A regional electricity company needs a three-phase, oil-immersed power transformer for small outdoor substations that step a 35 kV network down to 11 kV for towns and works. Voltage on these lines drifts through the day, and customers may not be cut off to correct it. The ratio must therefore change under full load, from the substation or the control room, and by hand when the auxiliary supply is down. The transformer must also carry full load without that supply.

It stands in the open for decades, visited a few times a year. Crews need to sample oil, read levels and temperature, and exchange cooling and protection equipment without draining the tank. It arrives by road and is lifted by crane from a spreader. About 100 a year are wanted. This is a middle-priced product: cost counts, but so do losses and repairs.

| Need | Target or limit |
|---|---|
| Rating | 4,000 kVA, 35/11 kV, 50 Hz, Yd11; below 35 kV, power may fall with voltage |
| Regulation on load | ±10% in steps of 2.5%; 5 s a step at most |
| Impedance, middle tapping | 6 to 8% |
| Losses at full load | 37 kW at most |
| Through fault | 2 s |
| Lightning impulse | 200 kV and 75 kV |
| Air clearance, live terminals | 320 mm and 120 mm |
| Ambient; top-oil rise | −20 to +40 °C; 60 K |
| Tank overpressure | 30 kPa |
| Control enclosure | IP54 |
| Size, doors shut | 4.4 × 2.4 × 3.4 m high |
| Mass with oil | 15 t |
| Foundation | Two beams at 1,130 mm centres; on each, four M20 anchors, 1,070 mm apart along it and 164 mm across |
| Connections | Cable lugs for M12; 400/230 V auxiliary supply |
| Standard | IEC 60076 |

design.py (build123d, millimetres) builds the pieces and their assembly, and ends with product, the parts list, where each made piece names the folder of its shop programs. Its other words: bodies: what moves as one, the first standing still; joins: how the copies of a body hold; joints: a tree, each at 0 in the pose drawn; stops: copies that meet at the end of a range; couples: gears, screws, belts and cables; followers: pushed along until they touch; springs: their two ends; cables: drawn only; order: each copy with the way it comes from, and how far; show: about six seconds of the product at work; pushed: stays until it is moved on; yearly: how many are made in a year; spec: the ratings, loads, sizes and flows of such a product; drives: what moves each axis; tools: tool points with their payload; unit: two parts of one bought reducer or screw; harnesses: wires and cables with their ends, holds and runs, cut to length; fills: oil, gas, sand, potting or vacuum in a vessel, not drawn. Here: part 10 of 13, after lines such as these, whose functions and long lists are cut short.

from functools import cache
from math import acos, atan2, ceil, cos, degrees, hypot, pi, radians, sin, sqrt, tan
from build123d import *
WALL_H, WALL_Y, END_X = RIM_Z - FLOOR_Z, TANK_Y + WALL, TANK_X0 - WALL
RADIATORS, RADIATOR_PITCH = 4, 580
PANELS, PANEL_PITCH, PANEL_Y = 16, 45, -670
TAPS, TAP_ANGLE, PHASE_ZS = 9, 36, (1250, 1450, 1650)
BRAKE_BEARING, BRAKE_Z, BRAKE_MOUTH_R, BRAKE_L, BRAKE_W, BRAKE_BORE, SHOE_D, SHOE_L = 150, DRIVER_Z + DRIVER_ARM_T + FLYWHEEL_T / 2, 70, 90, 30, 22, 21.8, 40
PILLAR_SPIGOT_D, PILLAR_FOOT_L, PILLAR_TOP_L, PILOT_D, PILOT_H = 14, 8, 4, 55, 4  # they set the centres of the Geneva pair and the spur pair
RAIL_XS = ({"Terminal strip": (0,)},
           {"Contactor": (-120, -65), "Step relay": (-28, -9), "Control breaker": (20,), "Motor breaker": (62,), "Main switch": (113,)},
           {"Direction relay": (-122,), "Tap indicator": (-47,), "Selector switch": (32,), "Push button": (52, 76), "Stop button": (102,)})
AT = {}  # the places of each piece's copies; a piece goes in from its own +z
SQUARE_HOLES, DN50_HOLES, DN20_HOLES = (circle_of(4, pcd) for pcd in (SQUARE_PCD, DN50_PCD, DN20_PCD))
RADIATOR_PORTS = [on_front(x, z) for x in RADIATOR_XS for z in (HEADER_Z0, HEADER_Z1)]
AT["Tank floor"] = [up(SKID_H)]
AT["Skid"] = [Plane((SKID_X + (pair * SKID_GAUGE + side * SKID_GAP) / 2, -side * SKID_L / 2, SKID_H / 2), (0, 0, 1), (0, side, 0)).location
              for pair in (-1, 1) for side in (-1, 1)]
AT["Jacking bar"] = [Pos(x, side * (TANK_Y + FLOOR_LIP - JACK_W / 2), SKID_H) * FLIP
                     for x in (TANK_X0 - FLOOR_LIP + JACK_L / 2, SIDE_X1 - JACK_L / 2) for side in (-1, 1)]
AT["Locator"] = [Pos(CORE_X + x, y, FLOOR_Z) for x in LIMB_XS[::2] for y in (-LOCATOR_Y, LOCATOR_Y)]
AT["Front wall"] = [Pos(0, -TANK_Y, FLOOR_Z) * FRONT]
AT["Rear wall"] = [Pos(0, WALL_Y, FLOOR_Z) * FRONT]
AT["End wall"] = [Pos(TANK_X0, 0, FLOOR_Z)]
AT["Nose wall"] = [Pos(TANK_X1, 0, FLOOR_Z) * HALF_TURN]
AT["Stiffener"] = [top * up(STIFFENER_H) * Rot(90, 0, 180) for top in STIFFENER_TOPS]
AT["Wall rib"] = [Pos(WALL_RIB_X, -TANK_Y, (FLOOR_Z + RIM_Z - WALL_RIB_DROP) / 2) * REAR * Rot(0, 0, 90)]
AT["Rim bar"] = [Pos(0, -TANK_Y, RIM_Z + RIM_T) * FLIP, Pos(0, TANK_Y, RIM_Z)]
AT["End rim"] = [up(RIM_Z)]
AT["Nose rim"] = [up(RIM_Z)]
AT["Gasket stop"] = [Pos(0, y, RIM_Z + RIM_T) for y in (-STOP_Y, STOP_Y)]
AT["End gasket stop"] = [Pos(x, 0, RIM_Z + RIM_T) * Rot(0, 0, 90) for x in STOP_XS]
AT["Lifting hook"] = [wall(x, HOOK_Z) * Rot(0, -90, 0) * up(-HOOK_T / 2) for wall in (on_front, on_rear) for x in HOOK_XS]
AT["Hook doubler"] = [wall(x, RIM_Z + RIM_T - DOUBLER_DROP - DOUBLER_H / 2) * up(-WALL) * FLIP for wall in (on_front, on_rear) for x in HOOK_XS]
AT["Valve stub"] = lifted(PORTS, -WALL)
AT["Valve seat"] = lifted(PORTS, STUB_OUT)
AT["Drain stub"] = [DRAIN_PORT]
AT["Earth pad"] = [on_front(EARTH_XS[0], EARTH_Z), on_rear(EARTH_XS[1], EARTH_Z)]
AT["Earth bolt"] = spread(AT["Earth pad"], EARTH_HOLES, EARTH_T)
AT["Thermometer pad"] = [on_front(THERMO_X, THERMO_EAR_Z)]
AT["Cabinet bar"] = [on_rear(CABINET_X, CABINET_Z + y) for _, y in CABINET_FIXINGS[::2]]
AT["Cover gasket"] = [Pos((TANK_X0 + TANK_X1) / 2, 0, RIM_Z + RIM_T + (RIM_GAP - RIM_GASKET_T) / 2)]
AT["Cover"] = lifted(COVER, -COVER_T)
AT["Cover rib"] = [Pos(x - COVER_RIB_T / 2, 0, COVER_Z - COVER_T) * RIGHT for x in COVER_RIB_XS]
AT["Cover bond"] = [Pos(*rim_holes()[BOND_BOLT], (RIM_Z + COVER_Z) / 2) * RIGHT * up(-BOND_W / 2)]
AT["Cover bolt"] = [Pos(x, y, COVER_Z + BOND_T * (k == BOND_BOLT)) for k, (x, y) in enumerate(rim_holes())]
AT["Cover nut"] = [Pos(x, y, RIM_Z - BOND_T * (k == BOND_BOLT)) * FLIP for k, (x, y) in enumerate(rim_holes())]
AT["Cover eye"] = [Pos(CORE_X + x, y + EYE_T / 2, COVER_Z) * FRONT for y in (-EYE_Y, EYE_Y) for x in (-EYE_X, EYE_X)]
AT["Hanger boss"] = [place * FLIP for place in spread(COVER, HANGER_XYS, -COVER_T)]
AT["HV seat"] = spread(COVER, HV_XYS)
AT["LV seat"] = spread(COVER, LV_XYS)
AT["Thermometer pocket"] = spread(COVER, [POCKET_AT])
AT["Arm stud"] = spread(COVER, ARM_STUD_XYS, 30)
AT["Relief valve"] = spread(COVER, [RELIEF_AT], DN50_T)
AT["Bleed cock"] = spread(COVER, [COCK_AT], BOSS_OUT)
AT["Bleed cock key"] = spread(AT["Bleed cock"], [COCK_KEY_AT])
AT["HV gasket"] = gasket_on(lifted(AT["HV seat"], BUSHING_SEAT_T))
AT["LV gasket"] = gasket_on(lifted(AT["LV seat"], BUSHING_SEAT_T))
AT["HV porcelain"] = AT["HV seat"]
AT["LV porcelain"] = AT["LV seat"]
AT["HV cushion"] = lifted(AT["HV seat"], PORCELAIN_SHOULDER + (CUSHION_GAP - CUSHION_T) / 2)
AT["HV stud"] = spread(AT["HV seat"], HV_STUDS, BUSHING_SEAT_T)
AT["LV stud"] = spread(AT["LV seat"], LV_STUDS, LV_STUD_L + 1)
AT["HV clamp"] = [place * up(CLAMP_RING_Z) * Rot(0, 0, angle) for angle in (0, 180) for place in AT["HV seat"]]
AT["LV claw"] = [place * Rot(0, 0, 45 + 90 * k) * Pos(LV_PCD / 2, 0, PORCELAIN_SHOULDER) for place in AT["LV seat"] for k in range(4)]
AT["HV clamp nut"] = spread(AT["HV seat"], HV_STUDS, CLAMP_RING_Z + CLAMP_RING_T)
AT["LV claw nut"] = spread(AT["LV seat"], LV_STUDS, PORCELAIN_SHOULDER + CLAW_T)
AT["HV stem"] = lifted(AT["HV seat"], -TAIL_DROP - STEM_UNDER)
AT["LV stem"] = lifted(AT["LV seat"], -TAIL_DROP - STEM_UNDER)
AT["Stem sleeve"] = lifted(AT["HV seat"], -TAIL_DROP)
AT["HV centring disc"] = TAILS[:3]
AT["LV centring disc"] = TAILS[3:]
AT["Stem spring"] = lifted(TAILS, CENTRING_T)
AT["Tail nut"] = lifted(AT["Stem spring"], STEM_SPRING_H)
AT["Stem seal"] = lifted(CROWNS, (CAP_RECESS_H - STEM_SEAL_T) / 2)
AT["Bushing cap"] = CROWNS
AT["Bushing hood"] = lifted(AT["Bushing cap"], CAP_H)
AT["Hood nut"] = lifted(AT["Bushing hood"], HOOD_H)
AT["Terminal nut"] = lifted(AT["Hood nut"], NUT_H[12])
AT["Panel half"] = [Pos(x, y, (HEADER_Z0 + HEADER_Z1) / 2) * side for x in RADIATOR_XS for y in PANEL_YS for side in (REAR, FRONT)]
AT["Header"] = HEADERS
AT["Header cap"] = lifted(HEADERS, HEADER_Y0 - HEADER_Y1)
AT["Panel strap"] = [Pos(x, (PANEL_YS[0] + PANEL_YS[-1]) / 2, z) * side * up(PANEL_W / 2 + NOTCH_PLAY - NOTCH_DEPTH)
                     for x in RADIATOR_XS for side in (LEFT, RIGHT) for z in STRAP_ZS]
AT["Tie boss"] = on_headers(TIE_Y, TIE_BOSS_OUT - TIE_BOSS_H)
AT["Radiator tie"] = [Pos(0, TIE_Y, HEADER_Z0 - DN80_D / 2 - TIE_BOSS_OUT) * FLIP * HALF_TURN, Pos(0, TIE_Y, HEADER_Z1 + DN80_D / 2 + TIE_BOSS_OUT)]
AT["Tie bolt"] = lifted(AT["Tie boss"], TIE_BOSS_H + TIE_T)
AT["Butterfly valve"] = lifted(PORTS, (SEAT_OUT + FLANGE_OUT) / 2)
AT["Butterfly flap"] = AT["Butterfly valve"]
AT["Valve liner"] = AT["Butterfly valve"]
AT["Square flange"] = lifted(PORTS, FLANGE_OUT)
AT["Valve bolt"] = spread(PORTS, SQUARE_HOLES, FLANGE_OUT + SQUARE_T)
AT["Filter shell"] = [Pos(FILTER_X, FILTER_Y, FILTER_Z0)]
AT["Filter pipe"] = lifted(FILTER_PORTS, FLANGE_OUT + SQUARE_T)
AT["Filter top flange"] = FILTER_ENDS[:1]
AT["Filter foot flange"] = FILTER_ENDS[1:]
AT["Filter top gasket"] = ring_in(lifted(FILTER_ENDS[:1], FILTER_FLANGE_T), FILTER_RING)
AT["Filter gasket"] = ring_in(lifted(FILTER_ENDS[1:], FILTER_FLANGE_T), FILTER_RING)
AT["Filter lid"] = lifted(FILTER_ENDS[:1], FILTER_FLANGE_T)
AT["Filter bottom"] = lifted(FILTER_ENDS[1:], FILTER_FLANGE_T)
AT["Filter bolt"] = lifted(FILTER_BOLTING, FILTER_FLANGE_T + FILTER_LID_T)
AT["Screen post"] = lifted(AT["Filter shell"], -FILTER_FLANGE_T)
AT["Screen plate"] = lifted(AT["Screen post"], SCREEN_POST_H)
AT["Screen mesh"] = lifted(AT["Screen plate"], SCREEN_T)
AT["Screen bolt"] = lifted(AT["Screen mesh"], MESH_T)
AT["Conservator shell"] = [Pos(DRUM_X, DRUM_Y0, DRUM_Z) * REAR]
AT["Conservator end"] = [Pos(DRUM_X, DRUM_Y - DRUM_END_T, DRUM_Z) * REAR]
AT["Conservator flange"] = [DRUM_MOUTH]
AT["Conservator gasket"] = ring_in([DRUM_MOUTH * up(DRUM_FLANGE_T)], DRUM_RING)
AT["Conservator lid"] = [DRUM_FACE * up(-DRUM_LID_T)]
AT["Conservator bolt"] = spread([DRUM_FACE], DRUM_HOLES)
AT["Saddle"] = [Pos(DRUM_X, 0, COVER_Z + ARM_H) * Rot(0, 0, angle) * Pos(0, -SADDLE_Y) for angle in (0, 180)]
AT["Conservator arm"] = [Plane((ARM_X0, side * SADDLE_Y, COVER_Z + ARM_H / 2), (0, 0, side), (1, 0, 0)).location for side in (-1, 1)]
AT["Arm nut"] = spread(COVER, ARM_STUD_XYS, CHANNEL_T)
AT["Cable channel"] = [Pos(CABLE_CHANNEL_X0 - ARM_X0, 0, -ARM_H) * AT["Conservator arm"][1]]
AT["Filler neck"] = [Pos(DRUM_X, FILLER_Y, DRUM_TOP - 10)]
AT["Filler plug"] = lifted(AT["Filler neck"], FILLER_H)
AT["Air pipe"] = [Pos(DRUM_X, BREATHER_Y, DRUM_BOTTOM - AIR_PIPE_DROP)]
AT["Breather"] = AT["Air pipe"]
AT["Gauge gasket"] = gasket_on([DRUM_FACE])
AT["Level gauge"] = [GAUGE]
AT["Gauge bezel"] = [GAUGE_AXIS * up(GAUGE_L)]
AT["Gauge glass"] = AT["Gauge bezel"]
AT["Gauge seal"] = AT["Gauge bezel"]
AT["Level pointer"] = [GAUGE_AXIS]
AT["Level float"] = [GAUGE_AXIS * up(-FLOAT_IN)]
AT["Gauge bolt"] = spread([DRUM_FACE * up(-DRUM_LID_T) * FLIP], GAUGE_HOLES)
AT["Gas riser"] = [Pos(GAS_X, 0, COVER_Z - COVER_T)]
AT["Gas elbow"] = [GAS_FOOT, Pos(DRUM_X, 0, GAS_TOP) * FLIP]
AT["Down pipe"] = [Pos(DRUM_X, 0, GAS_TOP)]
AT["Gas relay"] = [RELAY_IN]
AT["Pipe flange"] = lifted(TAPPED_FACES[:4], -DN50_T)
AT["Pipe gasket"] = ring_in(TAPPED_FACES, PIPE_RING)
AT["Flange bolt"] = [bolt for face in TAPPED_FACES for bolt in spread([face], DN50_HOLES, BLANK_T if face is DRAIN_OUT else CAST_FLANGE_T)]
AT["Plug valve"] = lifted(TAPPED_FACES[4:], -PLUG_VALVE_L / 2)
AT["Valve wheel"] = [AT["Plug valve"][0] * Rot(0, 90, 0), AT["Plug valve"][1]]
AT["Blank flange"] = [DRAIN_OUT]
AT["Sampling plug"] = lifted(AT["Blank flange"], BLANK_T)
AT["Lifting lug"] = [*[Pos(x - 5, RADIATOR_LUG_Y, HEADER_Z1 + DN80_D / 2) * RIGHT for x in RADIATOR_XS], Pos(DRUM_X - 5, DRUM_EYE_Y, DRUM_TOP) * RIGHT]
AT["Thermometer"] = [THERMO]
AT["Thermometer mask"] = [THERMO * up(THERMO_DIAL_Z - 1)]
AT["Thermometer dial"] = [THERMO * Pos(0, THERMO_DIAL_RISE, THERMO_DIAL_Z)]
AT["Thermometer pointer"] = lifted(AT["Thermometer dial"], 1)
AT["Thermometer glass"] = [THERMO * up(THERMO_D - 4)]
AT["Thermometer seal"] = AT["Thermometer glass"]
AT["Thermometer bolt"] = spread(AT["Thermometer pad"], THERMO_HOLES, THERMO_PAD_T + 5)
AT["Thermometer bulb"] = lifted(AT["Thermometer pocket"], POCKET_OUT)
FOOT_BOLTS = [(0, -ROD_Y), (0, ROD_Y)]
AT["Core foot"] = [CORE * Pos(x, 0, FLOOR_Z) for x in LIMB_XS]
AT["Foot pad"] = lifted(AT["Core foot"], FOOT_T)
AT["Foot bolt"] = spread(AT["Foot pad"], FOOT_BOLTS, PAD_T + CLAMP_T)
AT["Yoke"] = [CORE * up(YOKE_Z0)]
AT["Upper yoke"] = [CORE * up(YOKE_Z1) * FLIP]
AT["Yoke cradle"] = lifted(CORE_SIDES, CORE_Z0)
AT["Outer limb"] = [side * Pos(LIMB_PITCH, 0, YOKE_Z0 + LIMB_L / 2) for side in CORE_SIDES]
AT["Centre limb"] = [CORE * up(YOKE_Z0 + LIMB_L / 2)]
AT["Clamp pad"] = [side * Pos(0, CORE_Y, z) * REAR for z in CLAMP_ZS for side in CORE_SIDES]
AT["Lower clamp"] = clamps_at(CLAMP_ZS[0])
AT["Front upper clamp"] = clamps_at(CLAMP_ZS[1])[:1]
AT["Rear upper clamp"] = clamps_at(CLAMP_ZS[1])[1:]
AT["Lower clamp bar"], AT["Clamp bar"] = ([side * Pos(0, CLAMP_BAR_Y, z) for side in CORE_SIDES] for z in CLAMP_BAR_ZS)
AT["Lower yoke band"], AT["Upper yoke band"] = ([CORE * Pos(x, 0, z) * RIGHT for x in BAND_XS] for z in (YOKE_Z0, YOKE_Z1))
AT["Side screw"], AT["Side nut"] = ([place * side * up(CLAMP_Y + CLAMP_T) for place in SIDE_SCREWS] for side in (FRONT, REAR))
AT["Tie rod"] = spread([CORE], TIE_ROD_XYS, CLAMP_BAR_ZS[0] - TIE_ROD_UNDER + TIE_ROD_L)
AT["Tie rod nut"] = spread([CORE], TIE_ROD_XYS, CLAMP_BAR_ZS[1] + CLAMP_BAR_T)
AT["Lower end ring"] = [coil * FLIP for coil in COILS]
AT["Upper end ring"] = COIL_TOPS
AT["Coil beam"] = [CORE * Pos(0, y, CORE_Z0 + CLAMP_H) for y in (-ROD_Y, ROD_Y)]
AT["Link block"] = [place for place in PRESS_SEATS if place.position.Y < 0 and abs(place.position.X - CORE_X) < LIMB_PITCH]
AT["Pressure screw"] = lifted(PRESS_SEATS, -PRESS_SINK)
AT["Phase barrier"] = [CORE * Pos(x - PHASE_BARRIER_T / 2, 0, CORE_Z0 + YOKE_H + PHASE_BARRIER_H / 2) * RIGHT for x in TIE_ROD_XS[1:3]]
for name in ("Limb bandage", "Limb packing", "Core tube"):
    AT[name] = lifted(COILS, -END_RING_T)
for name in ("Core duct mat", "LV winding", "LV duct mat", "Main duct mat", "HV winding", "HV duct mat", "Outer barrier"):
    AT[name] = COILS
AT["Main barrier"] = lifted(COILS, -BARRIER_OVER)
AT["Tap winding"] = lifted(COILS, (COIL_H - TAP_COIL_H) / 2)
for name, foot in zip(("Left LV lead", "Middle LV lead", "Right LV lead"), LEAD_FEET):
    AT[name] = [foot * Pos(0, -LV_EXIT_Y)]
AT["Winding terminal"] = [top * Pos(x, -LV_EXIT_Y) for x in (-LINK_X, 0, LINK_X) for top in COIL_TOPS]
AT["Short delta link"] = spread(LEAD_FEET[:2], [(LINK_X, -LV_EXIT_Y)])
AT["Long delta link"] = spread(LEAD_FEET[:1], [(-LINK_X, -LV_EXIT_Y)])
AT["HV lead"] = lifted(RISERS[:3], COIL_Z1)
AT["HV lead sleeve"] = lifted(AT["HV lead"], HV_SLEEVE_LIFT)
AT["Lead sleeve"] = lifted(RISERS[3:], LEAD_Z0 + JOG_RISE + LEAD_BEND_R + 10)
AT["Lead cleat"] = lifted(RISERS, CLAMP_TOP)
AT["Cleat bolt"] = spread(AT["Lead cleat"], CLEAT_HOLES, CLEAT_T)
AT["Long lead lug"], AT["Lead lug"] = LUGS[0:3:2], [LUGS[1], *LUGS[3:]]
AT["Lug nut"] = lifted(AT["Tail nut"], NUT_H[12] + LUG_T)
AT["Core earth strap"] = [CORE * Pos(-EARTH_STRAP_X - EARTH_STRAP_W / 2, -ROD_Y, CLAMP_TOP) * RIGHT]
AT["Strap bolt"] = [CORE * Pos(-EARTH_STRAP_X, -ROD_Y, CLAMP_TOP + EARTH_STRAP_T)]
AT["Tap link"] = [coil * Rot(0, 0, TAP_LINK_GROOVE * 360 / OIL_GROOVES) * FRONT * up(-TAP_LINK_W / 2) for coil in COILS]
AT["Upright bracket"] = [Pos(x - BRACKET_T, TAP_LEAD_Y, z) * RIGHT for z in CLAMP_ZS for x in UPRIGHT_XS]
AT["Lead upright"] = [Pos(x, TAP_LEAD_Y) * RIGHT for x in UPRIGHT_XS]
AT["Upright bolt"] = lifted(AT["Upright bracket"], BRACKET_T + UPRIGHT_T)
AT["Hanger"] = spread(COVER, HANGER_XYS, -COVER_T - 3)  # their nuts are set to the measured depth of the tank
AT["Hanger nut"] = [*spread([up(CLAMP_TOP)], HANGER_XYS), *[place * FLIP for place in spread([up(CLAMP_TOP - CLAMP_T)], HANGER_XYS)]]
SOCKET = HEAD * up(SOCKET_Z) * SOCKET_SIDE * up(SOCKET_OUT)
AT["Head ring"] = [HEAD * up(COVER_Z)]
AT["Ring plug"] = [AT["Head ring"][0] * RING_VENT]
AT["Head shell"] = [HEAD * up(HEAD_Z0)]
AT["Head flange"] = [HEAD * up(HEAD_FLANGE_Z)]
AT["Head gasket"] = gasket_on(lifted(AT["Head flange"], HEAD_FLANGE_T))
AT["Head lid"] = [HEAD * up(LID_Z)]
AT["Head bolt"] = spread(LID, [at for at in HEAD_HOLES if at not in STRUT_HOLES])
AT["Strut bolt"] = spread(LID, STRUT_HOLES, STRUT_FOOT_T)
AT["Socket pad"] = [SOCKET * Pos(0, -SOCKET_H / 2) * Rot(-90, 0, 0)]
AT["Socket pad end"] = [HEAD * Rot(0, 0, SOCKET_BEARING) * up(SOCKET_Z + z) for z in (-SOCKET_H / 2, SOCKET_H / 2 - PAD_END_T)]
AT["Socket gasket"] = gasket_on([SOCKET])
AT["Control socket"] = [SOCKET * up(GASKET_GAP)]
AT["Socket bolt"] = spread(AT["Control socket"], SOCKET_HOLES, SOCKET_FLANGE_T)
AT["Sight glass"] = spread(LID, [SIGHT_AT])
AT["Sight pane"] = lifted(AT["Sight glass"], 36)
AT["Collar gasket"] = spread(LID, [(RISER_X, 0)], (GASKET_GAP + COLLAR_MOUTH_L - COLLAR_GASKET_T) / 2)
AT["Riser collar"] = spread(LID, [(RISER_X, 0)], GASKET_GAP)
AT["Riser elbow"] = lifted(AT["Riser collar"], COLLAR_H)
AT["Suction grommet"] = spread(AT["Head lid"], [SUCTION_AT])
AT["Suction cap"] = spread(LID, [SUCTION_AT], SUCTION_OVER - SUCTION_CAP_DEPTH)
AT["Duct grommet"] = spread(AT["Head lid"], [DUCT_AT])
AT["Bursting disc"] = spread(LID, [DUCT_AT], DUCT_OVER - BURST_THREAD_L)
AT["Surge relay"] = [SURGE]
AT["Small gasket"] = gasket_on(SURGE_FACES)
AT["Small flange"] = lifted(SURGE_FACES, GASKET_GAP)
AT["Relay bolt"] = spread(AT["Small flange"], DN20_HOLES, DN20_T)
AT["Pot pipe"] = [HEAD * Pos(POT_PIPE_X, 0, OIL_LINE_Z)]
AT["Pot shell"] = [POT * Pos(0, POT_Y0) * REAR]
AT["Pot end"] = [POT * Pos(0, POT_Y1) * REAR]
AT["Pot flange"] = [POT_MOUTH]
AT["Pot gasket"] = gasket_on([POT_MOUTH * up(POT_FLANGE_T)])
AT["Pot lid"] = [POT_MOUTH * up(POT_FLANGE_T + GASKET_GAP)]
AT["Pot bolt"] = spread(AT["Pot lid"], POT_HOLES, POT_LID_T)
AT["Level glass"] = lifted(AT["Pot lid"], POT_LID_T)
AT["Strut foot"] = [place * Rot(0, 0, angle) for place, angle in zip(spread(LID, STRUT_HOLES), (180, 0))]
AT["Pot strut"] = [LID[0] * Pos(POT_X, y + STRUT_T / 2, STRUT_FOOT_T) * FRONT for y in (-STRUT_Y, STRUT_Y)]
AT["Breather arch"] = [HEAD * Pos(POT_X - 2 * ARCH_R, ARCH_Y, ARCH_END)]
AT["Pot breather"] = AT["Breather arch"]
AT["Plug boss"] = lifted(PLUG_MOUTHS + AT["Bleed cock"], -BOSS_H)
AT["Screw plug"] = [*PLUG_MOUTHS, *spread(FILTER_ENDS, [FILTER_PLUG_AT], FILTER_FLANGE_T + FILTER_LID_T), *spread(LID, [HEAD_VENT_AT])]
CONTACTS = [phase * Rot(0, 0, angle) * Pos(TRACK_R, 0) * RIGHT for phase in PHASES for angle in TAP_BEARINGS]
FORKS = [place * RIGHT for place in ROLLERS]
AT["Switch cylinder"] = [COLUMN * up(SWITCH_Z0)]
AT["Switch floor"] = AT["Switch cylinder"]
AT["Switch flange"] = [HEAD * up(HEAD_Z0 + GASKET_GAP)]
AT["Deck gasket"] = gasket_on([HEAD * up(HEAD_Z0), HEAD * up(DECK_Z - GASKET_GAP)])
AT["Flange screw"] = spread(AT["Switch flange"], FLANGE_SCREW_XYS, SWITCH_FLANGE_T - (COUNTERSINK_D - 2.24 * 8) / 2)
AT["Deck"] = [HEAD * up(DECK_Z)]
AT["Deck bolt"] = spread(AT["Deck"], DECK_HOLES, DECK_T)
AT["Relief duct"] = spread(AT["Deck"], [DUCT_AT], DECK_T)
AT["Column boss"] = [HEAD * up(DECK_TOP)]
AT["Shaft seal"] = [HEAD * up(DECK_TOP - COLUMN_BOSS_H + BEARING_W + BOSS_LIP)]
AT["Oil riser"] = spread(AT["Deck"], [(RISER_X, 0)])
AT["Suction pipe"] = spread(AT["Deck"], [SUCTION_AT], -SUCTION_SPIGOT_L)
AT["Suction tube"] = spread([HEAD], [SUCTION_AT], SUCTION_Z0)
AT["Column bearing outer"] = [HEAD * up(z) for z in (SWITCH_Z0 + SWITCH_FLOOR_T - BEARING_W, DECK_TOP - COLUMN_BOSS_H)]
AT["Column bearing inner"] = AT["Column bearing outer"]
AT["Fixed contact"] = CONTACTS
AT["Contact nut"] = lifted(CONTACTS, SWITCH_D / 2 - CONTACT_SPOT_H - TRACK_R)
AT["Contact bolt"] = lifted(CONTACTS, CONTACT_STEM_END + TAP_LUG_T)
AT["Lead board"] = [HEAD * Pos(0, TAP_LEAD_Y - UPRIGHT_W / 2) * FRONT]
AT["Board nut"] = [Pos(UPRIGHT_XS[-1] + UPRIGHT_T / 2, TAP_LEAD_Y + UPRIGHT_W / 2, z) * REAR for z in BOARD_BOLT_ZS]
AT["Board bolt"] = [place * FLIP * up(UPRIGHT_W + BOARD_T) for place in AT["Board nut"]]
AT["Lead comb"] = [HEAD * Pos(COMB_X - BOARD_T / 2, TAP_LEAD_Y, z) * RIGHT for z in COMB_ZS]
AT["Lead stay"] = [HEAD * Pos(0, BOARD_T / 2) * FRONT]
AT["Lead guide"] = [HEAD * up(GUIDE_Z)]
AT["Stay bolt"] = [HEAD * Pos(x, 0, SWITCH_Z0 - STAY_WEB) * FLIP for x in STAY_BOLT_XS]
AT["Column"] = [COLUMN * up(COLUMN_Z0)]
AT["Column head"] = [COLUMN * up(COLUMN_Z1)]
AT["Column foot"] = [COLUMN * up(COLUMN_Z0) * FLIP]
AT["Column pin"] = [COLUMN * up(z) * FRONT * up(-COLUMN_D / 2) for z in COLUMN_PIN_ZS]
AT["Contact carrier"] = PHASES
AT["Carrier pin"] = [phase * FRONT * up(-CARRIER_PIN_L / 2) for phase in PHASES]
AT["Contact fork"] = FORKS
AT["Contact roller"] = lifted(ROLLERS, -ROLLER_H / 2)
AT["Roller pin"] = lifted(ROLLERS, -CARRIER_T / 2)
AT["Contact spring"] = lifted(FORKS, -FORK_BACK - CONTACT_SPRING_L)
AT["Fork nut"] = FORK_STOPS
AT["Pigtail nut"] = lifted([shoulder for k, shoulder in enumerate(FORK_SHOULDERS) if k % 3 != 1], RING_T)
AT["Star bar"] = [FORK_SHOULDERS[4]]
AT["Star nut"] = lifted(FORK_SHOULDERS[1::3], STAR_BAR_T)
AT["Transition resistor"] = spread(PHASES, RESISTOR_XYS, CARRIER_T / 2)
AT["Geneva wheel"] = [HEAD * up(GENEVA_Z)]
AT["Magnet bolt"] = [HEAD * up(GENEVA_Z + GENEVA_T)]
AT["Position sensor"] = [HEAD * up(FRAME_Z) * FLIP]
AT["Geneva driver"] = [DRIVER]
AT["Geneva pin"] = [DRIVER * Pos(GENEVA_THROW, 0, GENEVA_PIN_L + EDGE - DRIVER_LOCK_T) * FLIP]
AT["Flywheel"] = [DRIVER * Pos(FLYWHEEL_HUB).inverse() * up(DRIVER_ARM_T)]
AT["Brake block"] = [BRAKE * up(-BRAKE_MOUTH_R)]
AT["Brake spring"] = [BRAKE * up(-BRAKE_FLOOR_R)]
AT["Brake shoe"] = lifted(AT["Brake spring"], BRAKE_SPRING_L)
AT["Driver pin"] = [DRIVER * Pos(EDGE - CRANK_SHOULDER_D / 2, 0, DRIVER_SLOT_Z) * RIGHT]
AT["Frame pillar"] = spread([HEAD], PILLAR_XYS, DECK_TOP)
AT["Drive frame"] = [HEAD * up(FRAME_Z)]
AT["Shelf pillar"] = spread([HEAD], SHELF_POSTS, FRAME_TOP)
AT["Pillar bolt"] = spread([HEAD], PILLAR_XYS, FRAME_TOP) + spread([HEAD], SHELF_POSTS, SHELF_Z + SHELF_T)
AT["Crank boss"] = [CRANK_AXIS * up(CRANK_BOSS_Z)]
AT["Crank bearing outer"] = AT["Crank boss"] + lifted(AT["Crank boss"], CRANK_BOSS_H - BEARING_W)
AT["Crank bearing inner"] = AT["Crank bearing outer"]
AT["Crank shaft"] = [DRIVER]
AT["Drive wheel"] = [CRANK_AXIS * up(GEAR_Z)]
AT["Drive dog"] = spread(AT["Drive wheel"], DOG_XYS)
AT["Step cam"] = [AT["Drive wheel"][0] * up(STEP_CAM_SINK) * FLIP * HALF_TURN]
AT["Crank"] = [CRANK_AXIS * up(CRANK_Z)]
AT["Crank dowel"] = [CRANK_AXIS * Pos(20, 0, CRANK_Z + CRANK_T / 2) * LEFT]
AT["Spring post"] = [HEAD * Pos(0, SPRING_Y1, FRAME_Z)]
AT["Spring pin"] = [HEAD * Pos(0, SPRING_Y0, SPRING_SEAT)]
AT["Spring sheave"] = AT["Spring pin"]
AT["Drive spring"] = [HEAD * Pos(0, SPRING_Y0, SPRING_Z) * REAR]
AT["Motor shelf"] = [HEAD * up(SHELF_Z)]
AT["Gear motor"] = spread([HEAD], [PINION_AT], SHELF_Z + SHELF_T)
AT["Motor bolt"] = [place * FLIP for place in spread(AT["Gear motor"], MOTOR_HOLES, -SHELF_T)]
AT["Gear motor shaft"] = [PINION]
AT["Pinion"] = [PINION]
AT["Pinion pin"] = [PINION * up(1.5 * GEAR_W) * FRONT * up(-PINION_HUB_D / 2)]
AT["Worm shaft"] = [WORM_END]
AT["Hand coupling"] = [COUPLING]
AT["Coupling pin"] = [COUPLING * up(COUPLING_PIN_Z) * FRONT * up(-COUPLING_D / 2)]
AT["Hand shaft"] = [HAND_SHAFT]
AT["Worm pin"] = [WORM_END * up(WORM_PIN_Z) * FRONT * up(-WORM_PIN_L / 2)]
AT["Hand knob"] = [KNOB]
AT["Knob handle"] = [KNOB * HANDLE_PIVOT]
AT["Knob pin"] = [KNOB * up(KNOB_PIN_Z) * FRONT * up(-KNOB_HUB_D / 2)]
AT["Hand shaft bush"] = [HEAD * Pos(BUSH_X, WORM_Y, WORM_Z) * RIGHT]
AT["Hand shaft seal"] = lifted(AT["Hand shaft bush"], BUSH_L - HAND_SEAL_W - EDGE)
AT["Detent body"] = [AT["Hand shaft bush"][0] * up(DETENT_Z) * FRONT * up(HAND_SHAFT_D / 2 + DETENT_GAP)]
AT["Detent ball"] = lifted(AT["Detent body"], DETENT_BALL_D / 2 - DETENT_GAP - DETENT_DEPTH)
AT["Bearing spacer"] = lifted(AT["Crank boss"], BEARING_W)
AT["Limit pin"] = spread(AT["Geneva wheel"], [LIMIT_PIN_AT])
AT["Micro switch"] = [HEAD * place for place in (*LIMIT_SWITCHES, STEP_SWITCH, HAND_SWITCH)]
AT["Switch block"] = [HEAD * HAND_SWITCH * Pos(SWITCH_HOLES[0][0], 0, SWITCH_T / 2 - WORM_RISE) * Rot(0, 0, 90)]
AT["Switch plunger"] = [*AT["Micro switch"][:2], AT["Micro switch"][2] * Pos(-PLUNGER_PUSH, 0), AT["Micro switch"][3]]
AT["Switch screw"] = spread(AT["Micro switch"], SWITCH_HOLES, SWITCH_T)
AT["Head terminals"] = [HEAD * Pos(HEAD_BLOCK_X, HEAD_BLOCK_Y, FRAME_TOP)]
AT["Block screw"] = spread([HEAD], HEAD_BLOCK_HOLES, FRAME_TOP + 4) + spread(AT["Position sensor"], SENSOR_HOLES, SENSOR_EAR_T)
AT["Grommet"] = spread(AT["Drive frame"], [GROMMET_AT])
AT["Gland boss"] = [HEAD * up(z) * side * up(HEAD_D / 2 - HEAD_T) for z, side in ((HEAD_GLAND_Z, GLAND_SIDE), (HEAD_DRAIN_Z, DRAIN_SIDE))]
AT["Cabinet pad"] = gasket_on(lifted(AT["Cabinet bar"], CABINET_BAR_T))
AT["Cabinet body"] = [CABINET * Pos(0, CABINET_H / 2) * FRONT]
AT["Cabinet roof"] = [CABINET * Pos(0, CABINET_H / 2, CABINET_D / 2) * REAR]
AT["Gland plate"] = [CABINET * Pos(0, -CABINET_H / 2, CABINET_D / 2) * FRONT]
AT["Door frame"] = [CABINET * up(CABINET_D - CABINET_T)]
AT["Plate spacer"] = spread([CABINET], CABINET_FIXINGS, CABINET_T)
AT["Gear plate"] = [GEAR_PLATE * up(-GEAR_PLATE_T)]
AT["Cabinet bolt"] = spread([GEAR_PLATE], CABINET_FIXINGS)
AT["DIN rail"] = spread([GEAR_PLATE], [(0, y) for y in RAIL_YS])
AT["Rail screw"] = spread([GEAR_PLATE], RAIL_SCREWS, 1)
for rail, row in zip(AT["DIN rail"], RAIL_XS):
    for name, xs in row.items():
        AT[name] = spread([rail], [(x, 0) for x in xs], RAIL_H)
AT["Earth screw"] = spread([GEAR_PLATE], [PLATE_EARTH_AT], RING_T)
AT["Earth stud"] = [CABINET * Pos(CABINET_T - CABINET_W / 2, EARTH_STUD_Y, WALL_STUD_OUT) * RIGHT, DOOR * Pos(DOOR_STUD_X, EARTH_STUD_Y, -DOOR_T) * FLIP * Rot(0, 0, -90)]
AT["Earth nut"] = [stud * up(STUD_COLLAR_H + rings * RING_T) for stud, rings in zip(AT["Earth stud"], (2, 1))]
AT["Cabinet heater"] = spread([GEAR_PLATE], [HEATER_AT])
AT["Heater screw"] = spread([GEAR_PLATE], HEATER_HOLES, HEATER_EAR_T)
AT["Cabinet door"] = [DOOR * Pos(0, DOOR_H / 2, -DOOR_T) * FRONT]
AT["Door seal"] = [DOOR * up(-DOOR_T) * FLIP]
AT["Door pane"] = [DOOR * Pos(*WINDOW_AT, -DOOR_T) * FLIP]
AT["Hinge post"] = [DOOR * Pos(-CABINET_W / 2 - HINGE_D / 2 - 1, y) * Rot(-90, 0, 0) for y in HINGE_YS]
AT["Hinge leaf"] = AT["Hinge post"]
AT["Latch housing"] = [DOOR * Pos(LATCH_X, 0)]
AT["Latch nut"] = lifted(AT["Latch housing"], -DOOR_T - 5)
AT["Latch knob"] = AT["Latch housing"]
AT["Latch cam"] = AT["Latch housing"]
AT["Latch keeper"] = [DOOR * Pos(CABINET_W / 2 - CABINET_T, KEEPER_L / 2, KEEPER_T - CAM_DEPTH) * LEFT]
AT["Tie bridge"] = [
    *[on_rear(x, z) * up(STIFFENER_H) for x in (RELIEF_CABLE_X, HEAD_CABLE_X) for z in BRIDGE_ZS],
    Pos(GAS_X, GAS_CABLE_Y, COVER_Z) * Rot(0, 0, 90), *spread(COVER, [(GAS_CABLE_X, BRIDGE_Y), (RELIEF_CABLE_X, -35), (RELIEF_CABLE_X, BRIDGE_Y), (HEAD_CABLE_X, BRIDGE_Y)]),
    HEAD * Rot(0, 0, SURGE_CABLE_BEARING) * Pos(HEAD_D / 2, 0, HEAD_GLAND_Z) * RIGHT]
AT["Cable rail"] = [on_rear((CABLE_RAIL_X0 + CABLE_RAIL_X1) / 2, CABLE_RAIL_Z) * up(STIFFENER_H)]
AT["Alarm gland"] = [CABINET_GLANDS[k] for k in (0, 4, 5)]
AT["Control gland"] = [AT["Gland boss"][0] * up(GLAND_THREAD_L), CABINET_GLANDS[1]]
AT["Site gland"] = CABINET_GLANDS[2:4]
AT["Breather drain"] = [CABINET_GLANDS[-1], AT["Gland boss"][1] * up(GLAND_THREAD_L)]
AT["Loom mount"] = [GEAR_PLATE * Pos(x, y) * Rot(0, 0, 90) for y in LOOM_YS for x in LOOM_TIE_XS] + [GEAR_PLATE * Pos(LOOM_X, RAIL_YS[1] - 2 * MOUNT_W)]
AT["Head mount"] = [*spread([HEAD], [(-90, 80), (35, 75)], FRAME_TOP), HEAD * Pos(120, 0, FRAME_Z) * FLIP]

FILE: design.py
# ---------------------------------------------------------------- joins


def copies(name, numbers=None):
    """The copies of a piece with these numbers, or all of them."""
    return [f"{name}-{n}" for n in numbers or range(1, len(AT[name]) + 1)]


def share(name, k, parts):
    """The k-th of so many equal shares of a piece's copies, counted from 0."""
    size = len(AT[name]) // parts
    return copies(name)[k * size:(k + 1) * size]


def listed(*whats):
    """Copies from names of pieces, names of copies and lists of copies."""
    return [copy for what in whats for copy in (what if isinstance(what, list) else copies(what) if what in AT else [what])]


def place_of(copy):
    name, _, number = copy.rpartition("-")
    return AT[name][int(number) - 1]


def way_of(place, local=(0, 0, 1)):
    return [round(v, 6) + 0.0 for v in (place * Pos(*local)).position - place.position]


def point_of(place):
    return [round(v, 3) for v in place.position]


def join(kind, host, *guests):
    """Each guest's copies are shared out in consecutive runs among the host's."""
    hosts = listed(host)
    return [[copy, hosts[k * len(hosts) // len(group)], kind] for group in map(listed, guests) for k, copy in enumerate(group)]


WALLS = listed("Front wall", "Rear wall", "End wall", "Nose wall")
CLAMPS = listed("Lower clamp", "Front upper clamp", "Rear upper clamp")
LV_LEADS = listed("Left LV lead", "Middle LV lead", "Right LV lead")
HV_LEADS, STEMS = copies("HV lead"), listed("HV stem", "LV stem")
CLAMP_BARS = listed("Lower clamp bar", "Clamp bar")
DELTA_LINKS = listed("Short delta link", "Long delta link")
LV_STARTS, LV_LINES, LV_FINISHES = (share("Winding terminal", k, 3) for k in range(3))  # an LV winding's start and line terminals are on the same end of its conductor

JOINS = [
    # Tank and cover: arc welds
    *join("weld", "Tank floor", WALLS, "Skid", "Jacking bar", "Locator", "Stiffener", "Wall rib"),
    *join("weld", "End wall", WALLS[:2], "End rim", "Stiffener-10", copies("Valve stub", (9, 10)), "Drain stub"),
    *join("weld", "Nose wall", WALLS[:2], "Nose rim"),
    *join("weld", WALLS[:2], "Rim bar", "Lifting hook", "Hook doubler", "Earth pad"),
    *join("weld", "Front wall", copies("Stiffener")[:4], copies("Valve stub")[:8], "Thermometer pad", "Wall rib"),
    *join("weld", "Rear wall", copies("Stiffener")[4:9], "Cabinet bar"),
    *join("weld", "End rim", "Rim bar"), *join("weld", "Nose rim", "Rim bar"), *join("weld", "Rim bar", "Gasket stop", "Hook doubler"),
    *join("weld", listed("End rim", "Nose rim"), "End gasket stop"),
    *join("weld", "Rim bar-1", copies("Stiffener")[:4]), *join("weld", "Rim bar-2", copies("Stiffener")[4:9]), *join("weld", "End rim", "Stiffener-10"),
    *join("weld", "Valve stub", "Valve seat"),
    *join("weld", listed("Drain stub", "Cover", "Gas elbow"), "Pipe flange"),
    *join("weld", "Cover", "Cover rib", "Cover eye", "Hanger boss", "HV seat", "LV seat", "Thermometer pocket", "Arm stud", "Plug boss-11", "Gas riser", "Head ring"),
    *join("weld", listed("Gas riser", "Down pipe"), "Gas elbow"),
    *join("weld", "Head shell", "Head ring", "Head flange", "Socket pad", "Socket pad end", "Hand shaft bush", "Gland boss"),
    *join("weld", "Socket pad", "Socket pad end"),
    # Radiators: the halves are seam welded round the edge and spot welded in the grooves; the rest is arc welded
    *join("weld", copies("Panel half")[::2], copies("Panel half")[1::2]),
    *join("weld", copies("Header")[::2], "Panel half"), *join("weld", copies("Header")[1::2], "Panel half", copies("Lifting lug")[:RADIATORS]),
    *join("weld", "Header", "Header cap", "Tie boss", copies("Square flange")[:8], copies("Plug boss")[:8]),
    *[weld for end in (0, 2 * PANELS - 1) for weld in join("weld", copies("Panel half")[end::2 * PANELS], "Panel strap")],
    # Filter, conservators and cabinet: arc welds
    *join("weld", "Filter shell", "Filter pipe", "Filter top flange", "Filter foot flange"), *join("weld", "Filter bottom", "Screen post"),
    *join("weld", "Filter pipe", copies("Square flange")[8:]),
    *join("weld", "Conservator shell", "Conservator end", "Conservator flange", "Saddle", "Filler neck", "Air pipe", "Down pipe", "Plug boss-9", "Lifting lug-5"),
    *join("weld", "Saddle", "Conservator arm"), *join("weld", "Conservator arm-2", "Cable channel"),
    *join("weld", "Pot shell", "Pot end", "Pot flange", "Pot pipe", "Pot strut", "Breather arch", "Plug boss-10"),
    *join("weld", "Pot strut", "Strut foot"), *join("weld", listed("Riser elbow", "Pot pipe"), "Small flange"), *join("weld", "Riser collar", "Riser elbow"),
    *join("weld", "Cabinet body", "Cabinet roof", "Gland plate", "Hinge post", "Latch keeper"), *join("weld", "Cabinet door", "Hinge leaf"),
    *join("weld", "Door frame", "Cabinet body", "Cabinet roof", "Gland plate"),
    *join("weld", listed("Cabinet body", "Cabinet door"), "Earth stud"), *join("glue", "Cabinet door", "Door seal", "Door pane"),
    *[snap for rail, row in zip(copies("DIN rail"), RAIL_XS) for snap in join("snap", rail, *row)],
    # Cable supports
    *join("weld", copies("Stiffener", (8, 9)), copies("Tie bridge")[:6]), *join("weld", "Cover", copies("Tie bridge")[6:11]), *join("weld", "Head shell", "Tie bridge-12"),
    *join("weld", "Cable rail", copies("Stiffener")[4:8]), *join("glue", "Gear plate", "Loom mount"), *join("glue", "Drive frame", "Head mount"),
    # Core: the sheets of limbs and yokes overlap at the mitres, and the clamps press them together; only their edges are varnished
    *join("glue", "Yoke-1", "Outer limb", "Centre limb"), *join("glue", "Upper yoke", "Outer limb", "Centre limb"),
    # The resin of the bands cures when the active part is dried; the tie rods are set in locking compound
    *join("glue", "Yoke", "Lower yoke band"), *join("glue", "Upper yoke", "Upper yoke band"), *join("glue", "Lower clamp bar", "Tie rod"),
    *join("glue", ["Outer limb-1", "Centre limb-1", "Outer limb-2"], "Limb bandage"), *join("glue", "Core tube", "Limb packing"),
    *join("glue", "Core tube", "Core duct mat"), *join("glue", "LV winding", "Core duct mat", "LV duct mat"), *join("glue", "HV winding", "Main duct mat", "HV duct mat"),
    *join("glue", "Main barrier", "Main duct mat"), *join("glue", "Outer barrier", "Tap winding", "Lower end ring"),
    *join("weld", CLAMPS, CLAMP_BARS), *join("weld", CLAMPS[1::2], "Upright bracket"), *join("glue", "HV stem", "Stem sleeve"),
    *[glue for beam in copies("Coil beam") for glue in join("glue", beam, "Lower end ring")],
    *join("glue", copies("Upper end ring", (1, 2, 2, 3)), "Link block"), *join("glue", "Lead board", "Lead comb"), *join("glue", "Lead stay", "Lead guide"),
    *join("glue", share("Clamp pad", 0, 2), "Yoke cradle"), *join("glue", "Upper yoke", share("Clamp pad", 1, 2)), *join("glue", "Lower end ring-2", "Phase barrier"),
    *join("solder", "LV winding", LV_STARTS, LV_LINES, LV_FINISHES), *join("solder", "HV winding", HV_LEADS, "Tap link"),
    *join("crimp", LV_LINES, LV_LEADS), *join("solder", [HV_LEADS[1], *LV_LEADS], "Lead lug"), *join("solder", HV_LEADS[::2], "Long lead lug"),
    *join("crimp", LV_FINISHES, DELTA_LINKS), *join("crimp", LV_STARTS[1:] + LV_STARTS[:1], DELTA_LINKS),
    *join("glue", "Lead cleat", listed("HV lead sleeve", "Lead sleeve")),
    # Tap changer
    *join("glue", "Switch cylinder", "Switch flange", "Switch floor"), *join("glue", "Suction pipe", "Suction tube"),
    *join("weld", "Deck", "Column boss", "Oil riser", "Relief duct", "Suction pipe", "Frame pillar"),
    *join("weld", "Drive frame", "Crank boss", "Spring post", "Shelf pillar", "Brake block"), *join("weld", "Motor shelf", "Switch block"),
    *join("snap", "Drive frame", "Grommet"), *join("snap", "Head lid", "Suction grommet", "Duct grommet"),
    *join("press", "Column boss", "Shaft seal"), *join("glue", "Crank boss", "Crank bearing outer"),  # retaining compound
    *join("press", listed("Column foot", "Column head"), "Column bearing inner", "Column pin"),
    *join("press", "Contact carrier", "Carrier pin"), *join("press", "Contact fork", "Roller pin"),
    *join("press", "Crank shaft", "Crank bearing inner", "Driver pin", "Crank dowel"),
    *join("press", "Crank", "Spring pin"),
    *join("glue", "Drive wheel", "Step cam"),  # retaining compound for 150 C; the pocket takes the roller's push
    *join("press", "Drive wheel", "Drive dog"), *join("press", "Geneva driver", "Geneva pin"), *join("press", "Flywheel", "Geneva pin"),
    *join("press", "Geneva wheel", "Limit pin"),
    *join("press", "Pinion", "Pinion pin"), *join("press", "Worm shaft", "Worm pin"), *join("press", "Hand shaft", "Knob pin", "Coupling pin"), *join("press", "Hand shaft bush", "Hand shaft seal"),
]

# ---------------------------------------------------------------- order of assembly

ABOVE, BELOW, AHEAD, BEHIND, FROM_LEFT, FROM_RIGHT = [0, 0, 1], [0, 0, -1], [0, -1, 0], [0, 1, 0], [-1, 0, 0], [1, 0, 0]


def put(*whats, way=None, travel=60):
    """Steps for each piece in turn; a copy comes from its own +z unless a way is given."""
    steps = []
    for what in whats:
        ways = {}
        for copy in listed(what):
            ways.setdefault(tuple(way or way_of(place_of(copy))), []).append(copy)
        steps += [{"put": names, "from": list(side), "travel": travel} for side, names in ways.items()]
    return steps


def put_unit(*whats, way=None, travel=60):
    """The parts of a bought unit go in together."""
    return put(listed(*whats), way=way, travel=travel)


def put_along(what, *moves):
    return [{"put": listed(what), "path": [list(move) for move in moves]}]


def put_round(what, centres, rise, out=100):
    """Copies that stand round each centre come in sideways, and then go home along their own z."""
    names, steps = listed(what), []
    for k, copy in enumerate(names):
        place, centre = place_of(copy), centres[k * len(centres) // len(names)]
        along, away = Vector(way_of(place)), place.position - centre.position
        away = (away - along * away.dot(along)).normalized()
        steps += put_along(copy, along * rise, away * out)
    return steps


def aside(name, steps, way=ABOVE, travel=100):
    """A group that is built aside, and then put in."""
    return [{"group": name, "steps": steps}, {"put": [f"@{name}"], "from": way, "travel": travel}]


def tank_steps():
    return [
        *put("Tank floor"), *put("Skid", "Jacking bar", way=BELOW), *put("Locator", *WALLS, "Rim bar", "End rim", "Nose rim", "Gasket stop", "End gasket stop", way=ABOVE),
        *put(copies("Stiffener")[:4], copies("Lifting hook")[:2], way=AHEAD), *put(copies("Stiffener")[4:9], copies("Lifting hook")[2:], way=BEHIND),
        *put("Stiffener-10", way=FROM_LEFT), *put("Wall rib", "Valve stub", "Valve seat", "Drain stub", "Pipe flange-1", "Earth pad", "Thermometer pad", "Cabinet bar"),
        *put("Hook doubler", "Cable rail", copies("Tie bridge")[:6])]


def clamp_steps(level, ways):
    """Bars and brackets are welded into the clamps, and the upper ones get their pressure screws, before they meet the core."""
    clamps, bars = CLAMPS[2 * level:], CLAMP_BARS[2 * level:]
    front, rear = (put([copy for copy in copies("Pressure screw") if level and side * place_of(copy).position.Y > 0], way=BELOW, travel=80) for side in (-1, 1))
    return [*aside(f"front clamp {level + 1}", [*put(clamps[0]), *put(bars[0], way=AHEAD, travel=100), *front], ways[0], 400),
            *aside(f"rear clamp {level + 1}", [*put(clamps[1]), *put(bars[1], share("Upright bracket", level, 2), way=BEHIND, travel=100), *rear], ways[1], 400)]


def side_screw_steps(level):
    return [*put(share("Side screw", level, 2), travel=450), *put(share("Side nut", level, 2), travel=100)]


def wind(*whats):
    return [{"put": listed(what), "in_place": "wound"} for what in whats]


def coil_steps(k):
    """Each conductor has its ends brazed on clear of the paper, and is wound on its own tube between its duct mats; then the three coils are lowered over the limb."""
    def wound(name, *ends):
        return aside(f"{name} {k}", [*put(f"{name}-{k}"), *ends], travel=1300)

    low = [*put(f"Core tube-{k}"), *wind(f"Core duct mat-{k}"), *wound("LV winding", *put(copies("Winding terminal")[k - 1::3])), *wind(f"LV duct mat-{k}")]
    high = [*put(f"Main barrier-{k}"), *wind(f"Main duct mat-{k}"), *wound("HV winding", *put(f"HV lead-{k}"), *put(f"Tap link-{k}", way=BELOW)), *wind(f"HV duct mat-{k}")]
    taps = [*put(f"Outer barrier-{k}"), *wind(f"Tap winding-{k}")]
    return [step for name, steps in (("LV", low), ("HV", high), ("tap", taps)) for step in aside(f"{name} coil {k}", steps, travel=1300)]


def core_steps():
    # The core is stacked sheet by sheet, its upper yoke after the coils
    return [
        *put("Yoke-1"), *put("Yoke cradle", way=BELOW, travel=120), *put(share("Clamp pad", 0, 2)),
        *clamp_steps(0, (AHEAD, BEHIND)), *side_screw_steps(0),
        *put("Foot pad", "Core foot", way=BELOW), *[step for k, (_, y) in enumerate(FOOT_BOLTS) for step in put_along(copies("Foot bolt")[k::2], (0, 0, 40), (0, y, 0))],
        *put("Outer limb", "Centre limb", travel=400), *wind("Lower yoke band", "Limb bandage"),
        *put("Coil beam", "Lower end ring", way=ABOVE, travel=1300),
        *[step for k in (1, 2, 3) for step in coil_steps(k)], *put("Limb packing", "Upper end ring", "Phase barrier", way=ABOVE, travel=1300),
        *put("Link block", "Short delta link", "Long delta link", LV_LEADS, "Upper yoke", "Tie rod", way=ABOVE, travel=500),
        *put(share("Clamp pad", 1, 2), way=ABOVE, travel=400), *clamp_steps(1, (ABOVE, ABOVE)),
        *put("Core earth strap", "Strap bolt", way=ABOVE, travel=300), *side_screw_steps(1),
        *[step for k in range(2) for step in put_along(share("Tie rod nut", k, 2), (0, 0, 40), (0, 150 if k else -150, 0))], *wind("Upper yoke band"),
        *put("Lead upright", "Upright bolt"), *put("Lead board", "Board bolt", "Board nut", travel=105), *put("Lead comb", way=BEHIND),
        *put("Lead cleat", "Lead sleeve", "Lead lug", "Long lead lug", way=ABOVE, travel=450), *wind("HV lead sleeve"), *put("Cleat bolt")]


def column_steps():
    forks = [step for k in range(1, len(FORKS) + 1) for step in aside(
        f"contact {k}", [*put(f"Contact fork-{k}"), *put(f"Contact roller-{k}", way=FROM_LEFT), *put(f"Roller pin-{k}")], FROM_LEFT)]
    return [
        *put("Column"), *put(*copies("Contact carrier"), travel=700), *put("Carrier pin", "Column foot", "Column head", "Column pin", travel=130),
        *put("Contact spring"), *forks, *put_along("Fork nut", (24, 0, 0), (0, 0, 40)), *put_along("Star bar", (18, 0, 0), (0, 0, 520)),
        *put_along("Star nut", (13, 0, 0), (0, 0, 40)), *put("Transition resistor", travel=20),
        *put_along("Pigtail nut", (16, 0, 0), (0, 0, 40)),
        *put_unit("Column bearing outer-1", "Column bearing inner-1", way=BELOW), *put_unit("Column bearing outer-2", "Column bearing inner-2")]


def switch_steps():
    contacts = [step for k, place in enumerate(CONTACTS[:TAPS]) for step in put(copies("Fixed contact")[k::TAPS], way=way_of(place, BELOW))]
    return [*put("Switch cylinder", "Switch flange"), *contacts, *put("Contact nut", "Contact bolt"), *put("Switch floor", way=BELOW), *aside("column", column_steps(), travel=820)]

def drive_steps():
    motor = [*put("Motor shelf", "Switch block"), *put_unit("Gear motor", "Gear motor shaft", "Worm shaft", way=ABOVE, travel=120), *put("Motor bolt"),
             *put("Pinion", way=BELOW), *put("Pinion pin", "Worm pin"), *put_unit("Micro switch-4", "Switch plunger-4"), *put(copies("Switch screw")[6:])]
    shaft = [*put("Crank shaft"), *put("Geneva driver", way=BELOW), *put("Driver pin"), *put("Flywheel", travel=120), *put("Geneva pin")]
    return [
        *put("Drive frame", "Crank boss", "Spring post", "Shelf pillar"), *put("Brake block", way=BELOW), *put("Brake spring", "Brake shoe", travel=BRAKE_L),
        *aside("crank shaft", shaft, BELOW, 120), *put_unit("Crank bearing outer-1", "Crank bearing inner-1", travel=90), *put("Bearing spacer", travel=90),
        *put_unit("Crank bearing outer-2", "Crank bearing inner-2"), *put_unit(copies("Micro switch")[:3], copies("Switch plunger")[:3]), *put(copies("Switch screw")[:6]),
        *aside("drive wheel", put("Drive wheel", "Drive dog", "Step cam")), *put("Crank", "Crank dowel", "Head terminals", "Position sensor", "Block screw", "Grommet", "Head mount"),
        {"group": "spring", "steps": [*put("Drive spring"), *put_along("Spring sheave", (0, 2.5, 0), (0, 0, 40))]}, *put_along(["@spring"], (0, 3.5, 0), (0, 0, 60)),
        *put("Spring pin"), *aside("motor", motor), *put(copies("Pillar bolt")[4:], "Hand coupling")]


def stem_steps(k):
    """A stem gets all that lies in the oil, and goes up through its porcelain."""
    sleeve, centring = copies("Stem sleeve")[k:k + 1], listed("HV centring disc", "LV centring disc")[k]
    return aside(f"stem {k + 1}", [*put(STEMS[k]), *put(sleeve, way=BELOW, travel=560), *put(centring, f"Stem spring-{k + 1}", f"Tail nut-{k + 1}")], BELOW, 760)


def cover_steps():
    deck = put("Deck", "Column boss", "Oil riser", "Frame pillar", "Suction pipe", "Relief duct") + put("Suction tube", "Shaft seal", way=BELOW)
    return [
        *put("Cover", "Hanger boss", "HV seat", "LV seat", "Arm stud", "Plug boss-11", "Pipe flange-2", "Gas riser", "Gas elbow-1", "Pipe flange-3"), *put("Cover rib", way=BELOW),
        *put("Cover eye", "Thermometer pocket", "Head ring", "Head shell", "Head flange", way=ABOVE, travel=200),
        *put("Socket pad end", "Socket pad", way=way_of(SOCKET)), *put("Hand shaft bush", "Gland boss", copies("Tie bridge")[6:]),
        *put("HV stud", "LV stud", "HV gasket", "LV gasket", "HV porcelain", "LV porcelain", travel=200), {"put": copies("HV cushion"), "in_place": "opened"},
        *put_along(share("HV clamp", 0, 2), (0, 0, 35), (0, -140, 0)), *put_along(share("HV clamp", 1, 2), (0, 0, 35), (0, 140, 0)),
        *put_round("LV claw", AT["LV seat"], 26), *put_round("LV claw nut", AT["LV seat"], 16), *put_round("HV clamp nut", AT["HV seat"], 21),
        *[step for k in range(len(STEMS)) for step in stem_steps(k)], *put("Stem seal", "Bushing cap", "Bushing hood", "Hood nut", "Terminal nut", travel=140),
        *put("Deck gasket-1", travel=400), *aside("tap switch", switch_steps(), travel=1200), *put("Flange screw", "Deck gasket-2", travel=400), *aside("deck", deck, travel=1200),
        *put("Deck bolt", travel=400),
        *aside("geneva wheel", put("Geneva wheel", "Limit pin"), travel=400), *put("Magnet bolt", travel=400),
        {"group": "spring drive", "steps": drive_steps()}, *put_along(["@spring drive"], (0, 0, PILLAR_TOP_L + 0.5), (-1.8, 0, 0), (0, 0, 400)),
        *put_along(copies("Pillar bolt", (1, 2)), (0, 0, 400)), *put_along(copies("Pillar bolt", (3, 4)), (0, 0, 35), (0, -45, 0), (0, 0, 400)),
        *put("Hand shaft seal", "Hand shaft", travel=200), *put_unit("Hand knob", "Knob handle"), *put("Coupling pin", "Knob pin"), *put_unit("Detent body", "Detent ball"),
        *aside("lead stay", put("Lead stay", "Lead guide", travel=140), BELOW), *put_along("Stay bolt", (0, 0, -48), (0, -40, 0)),
        *put("Hanger", share("Hanger nut", 0, 2), way=BELOW, travel=80)]


def radiator_steps(k):
    def own(name):
        return copies(name, (2 * k + 1, 2 * k + 2))

    halves = share("Panel half", k, RADIATORS)
    panels = [step for n in range(PANELS) for step in aside(f"panel {k * PANELS + n + 1}", put(*halves[2 * n:2 * n + 2]))]
    return [*put(own("Header")[0]), *panels, *put(own("Header")[1], f"Lifting lug-{k + 1}", way=ABOVE),
            *put(own("Square flange"), way=BEHIND), *put(own("Header cap"), own("Tie boss"), own("Plug boss"), share("Panel strap", k, RADIATORS), own("Screw plug"))]


def filter_steps():
    screen = put("Filter bottom", "Screen post", "Screen plate", "Screen mesh", "Screen bolt")
    return [*put("Filter shell"), *put("Filter pipe", copies("Square flange")[8:], way=FROM_RIGHT), *put("Filter top flange", "Filter foot flange"),
            *put("Filter gasket", "Filter top gasket", "Filter lid"), *aside("screen", screen, BELOW, 200), *put("Filter bolt", copies("Screw plug", (11, 12)))]


def valve_bolt_steps(draw=82):
    """The bolts come down between the tank and the radiators, or in from both sides of the filter."""
    bolts, split = copies("Valve bolt"), len(SQUARE_HOLES) * len(RADIATOR_PORTS)
    return [step for k, (x, y) in enumerate(SQUARE_HOLES) for step in (
        *put_along(bolts[k:split:4], (0, -draw, 0), (round(x), 0, 0), (0, 0, WALL_H)), *put_along(bolts[split + k::4], (-draw, 0, 0), (0, -10 * round(y), 0)))]


def conservator_steps():
    lid = [*put("Conservator lid", "Gauge gasket"), *put_unit("Level gauge", "Gauge bezel", "Gauge glass", "Gauge seal", "Level pointer", travel=120),
           *put("Gauge bolt"), *put("Level float", way=BEHIND)]
    return [
        *put("Conservator shell", "Conservator end", "Conservator flange", "Filler neck", "Plug boss-9"), *put("Lifting lug-5", way=ABOVE),
        *put("Air pipe", way=BELOW, travel=700), *put("Down pipe", "Gas elbow-2", way=BELOW), *put("Pipe flange-4", "Pipe gasket-4"),
        *put("Saddle", "Conservator arm", "Cable channel", way=BELOW, travel=150),
        *put("Conservator gasket"), *aside("conservator lid", lid, AHEAD, 150), *put("Conservator bolt"),
        *put("Filler plug", "Screw plug-9"), *put("Breather", way=BELOW)]


def pot_steps():
    return [*put("Pot shell", "Pot end", "Pot flange", "Plug boss-10", "Breather arch"), *put("Pot pipe", "Pot strut", "Strut foot", way=BELOW),
            *put("Small flange-2", way=FROM_LEFT), *put("Pot gasket", "Pot lid", "Pot bolt", "Level glass", "Screw plug-10"), *put("Pot breather", way=BELOW)]


def cabinet_steps():
    return put("Cabinet body", "Cabinet roof", "Gland plate", "Latch keeper", "Door frame", "Hinge post", "Earth stud-1", "Earth nut-1",
               "Alarm gland", copies("Control gland")[1:], "Site gland", "Breather drain-1")


def door_steps():
    return [*put("Cabinet door"), *put("Hinge leaf", way=BEHIND), *put("Earth stud-2", "Earth nut-2", "Door seal", "Door pane"),
            *put_unit("Latch housing", "Latch knob"), *put("Latch nut", "Latch cam", way=AHEAD)]


ACTIVE_PART = [*core_steps(), *aside("cover", cover_steps(), travel=700), *put("Lug nut", share("Hanger nut", 1, 2), travel=40)]
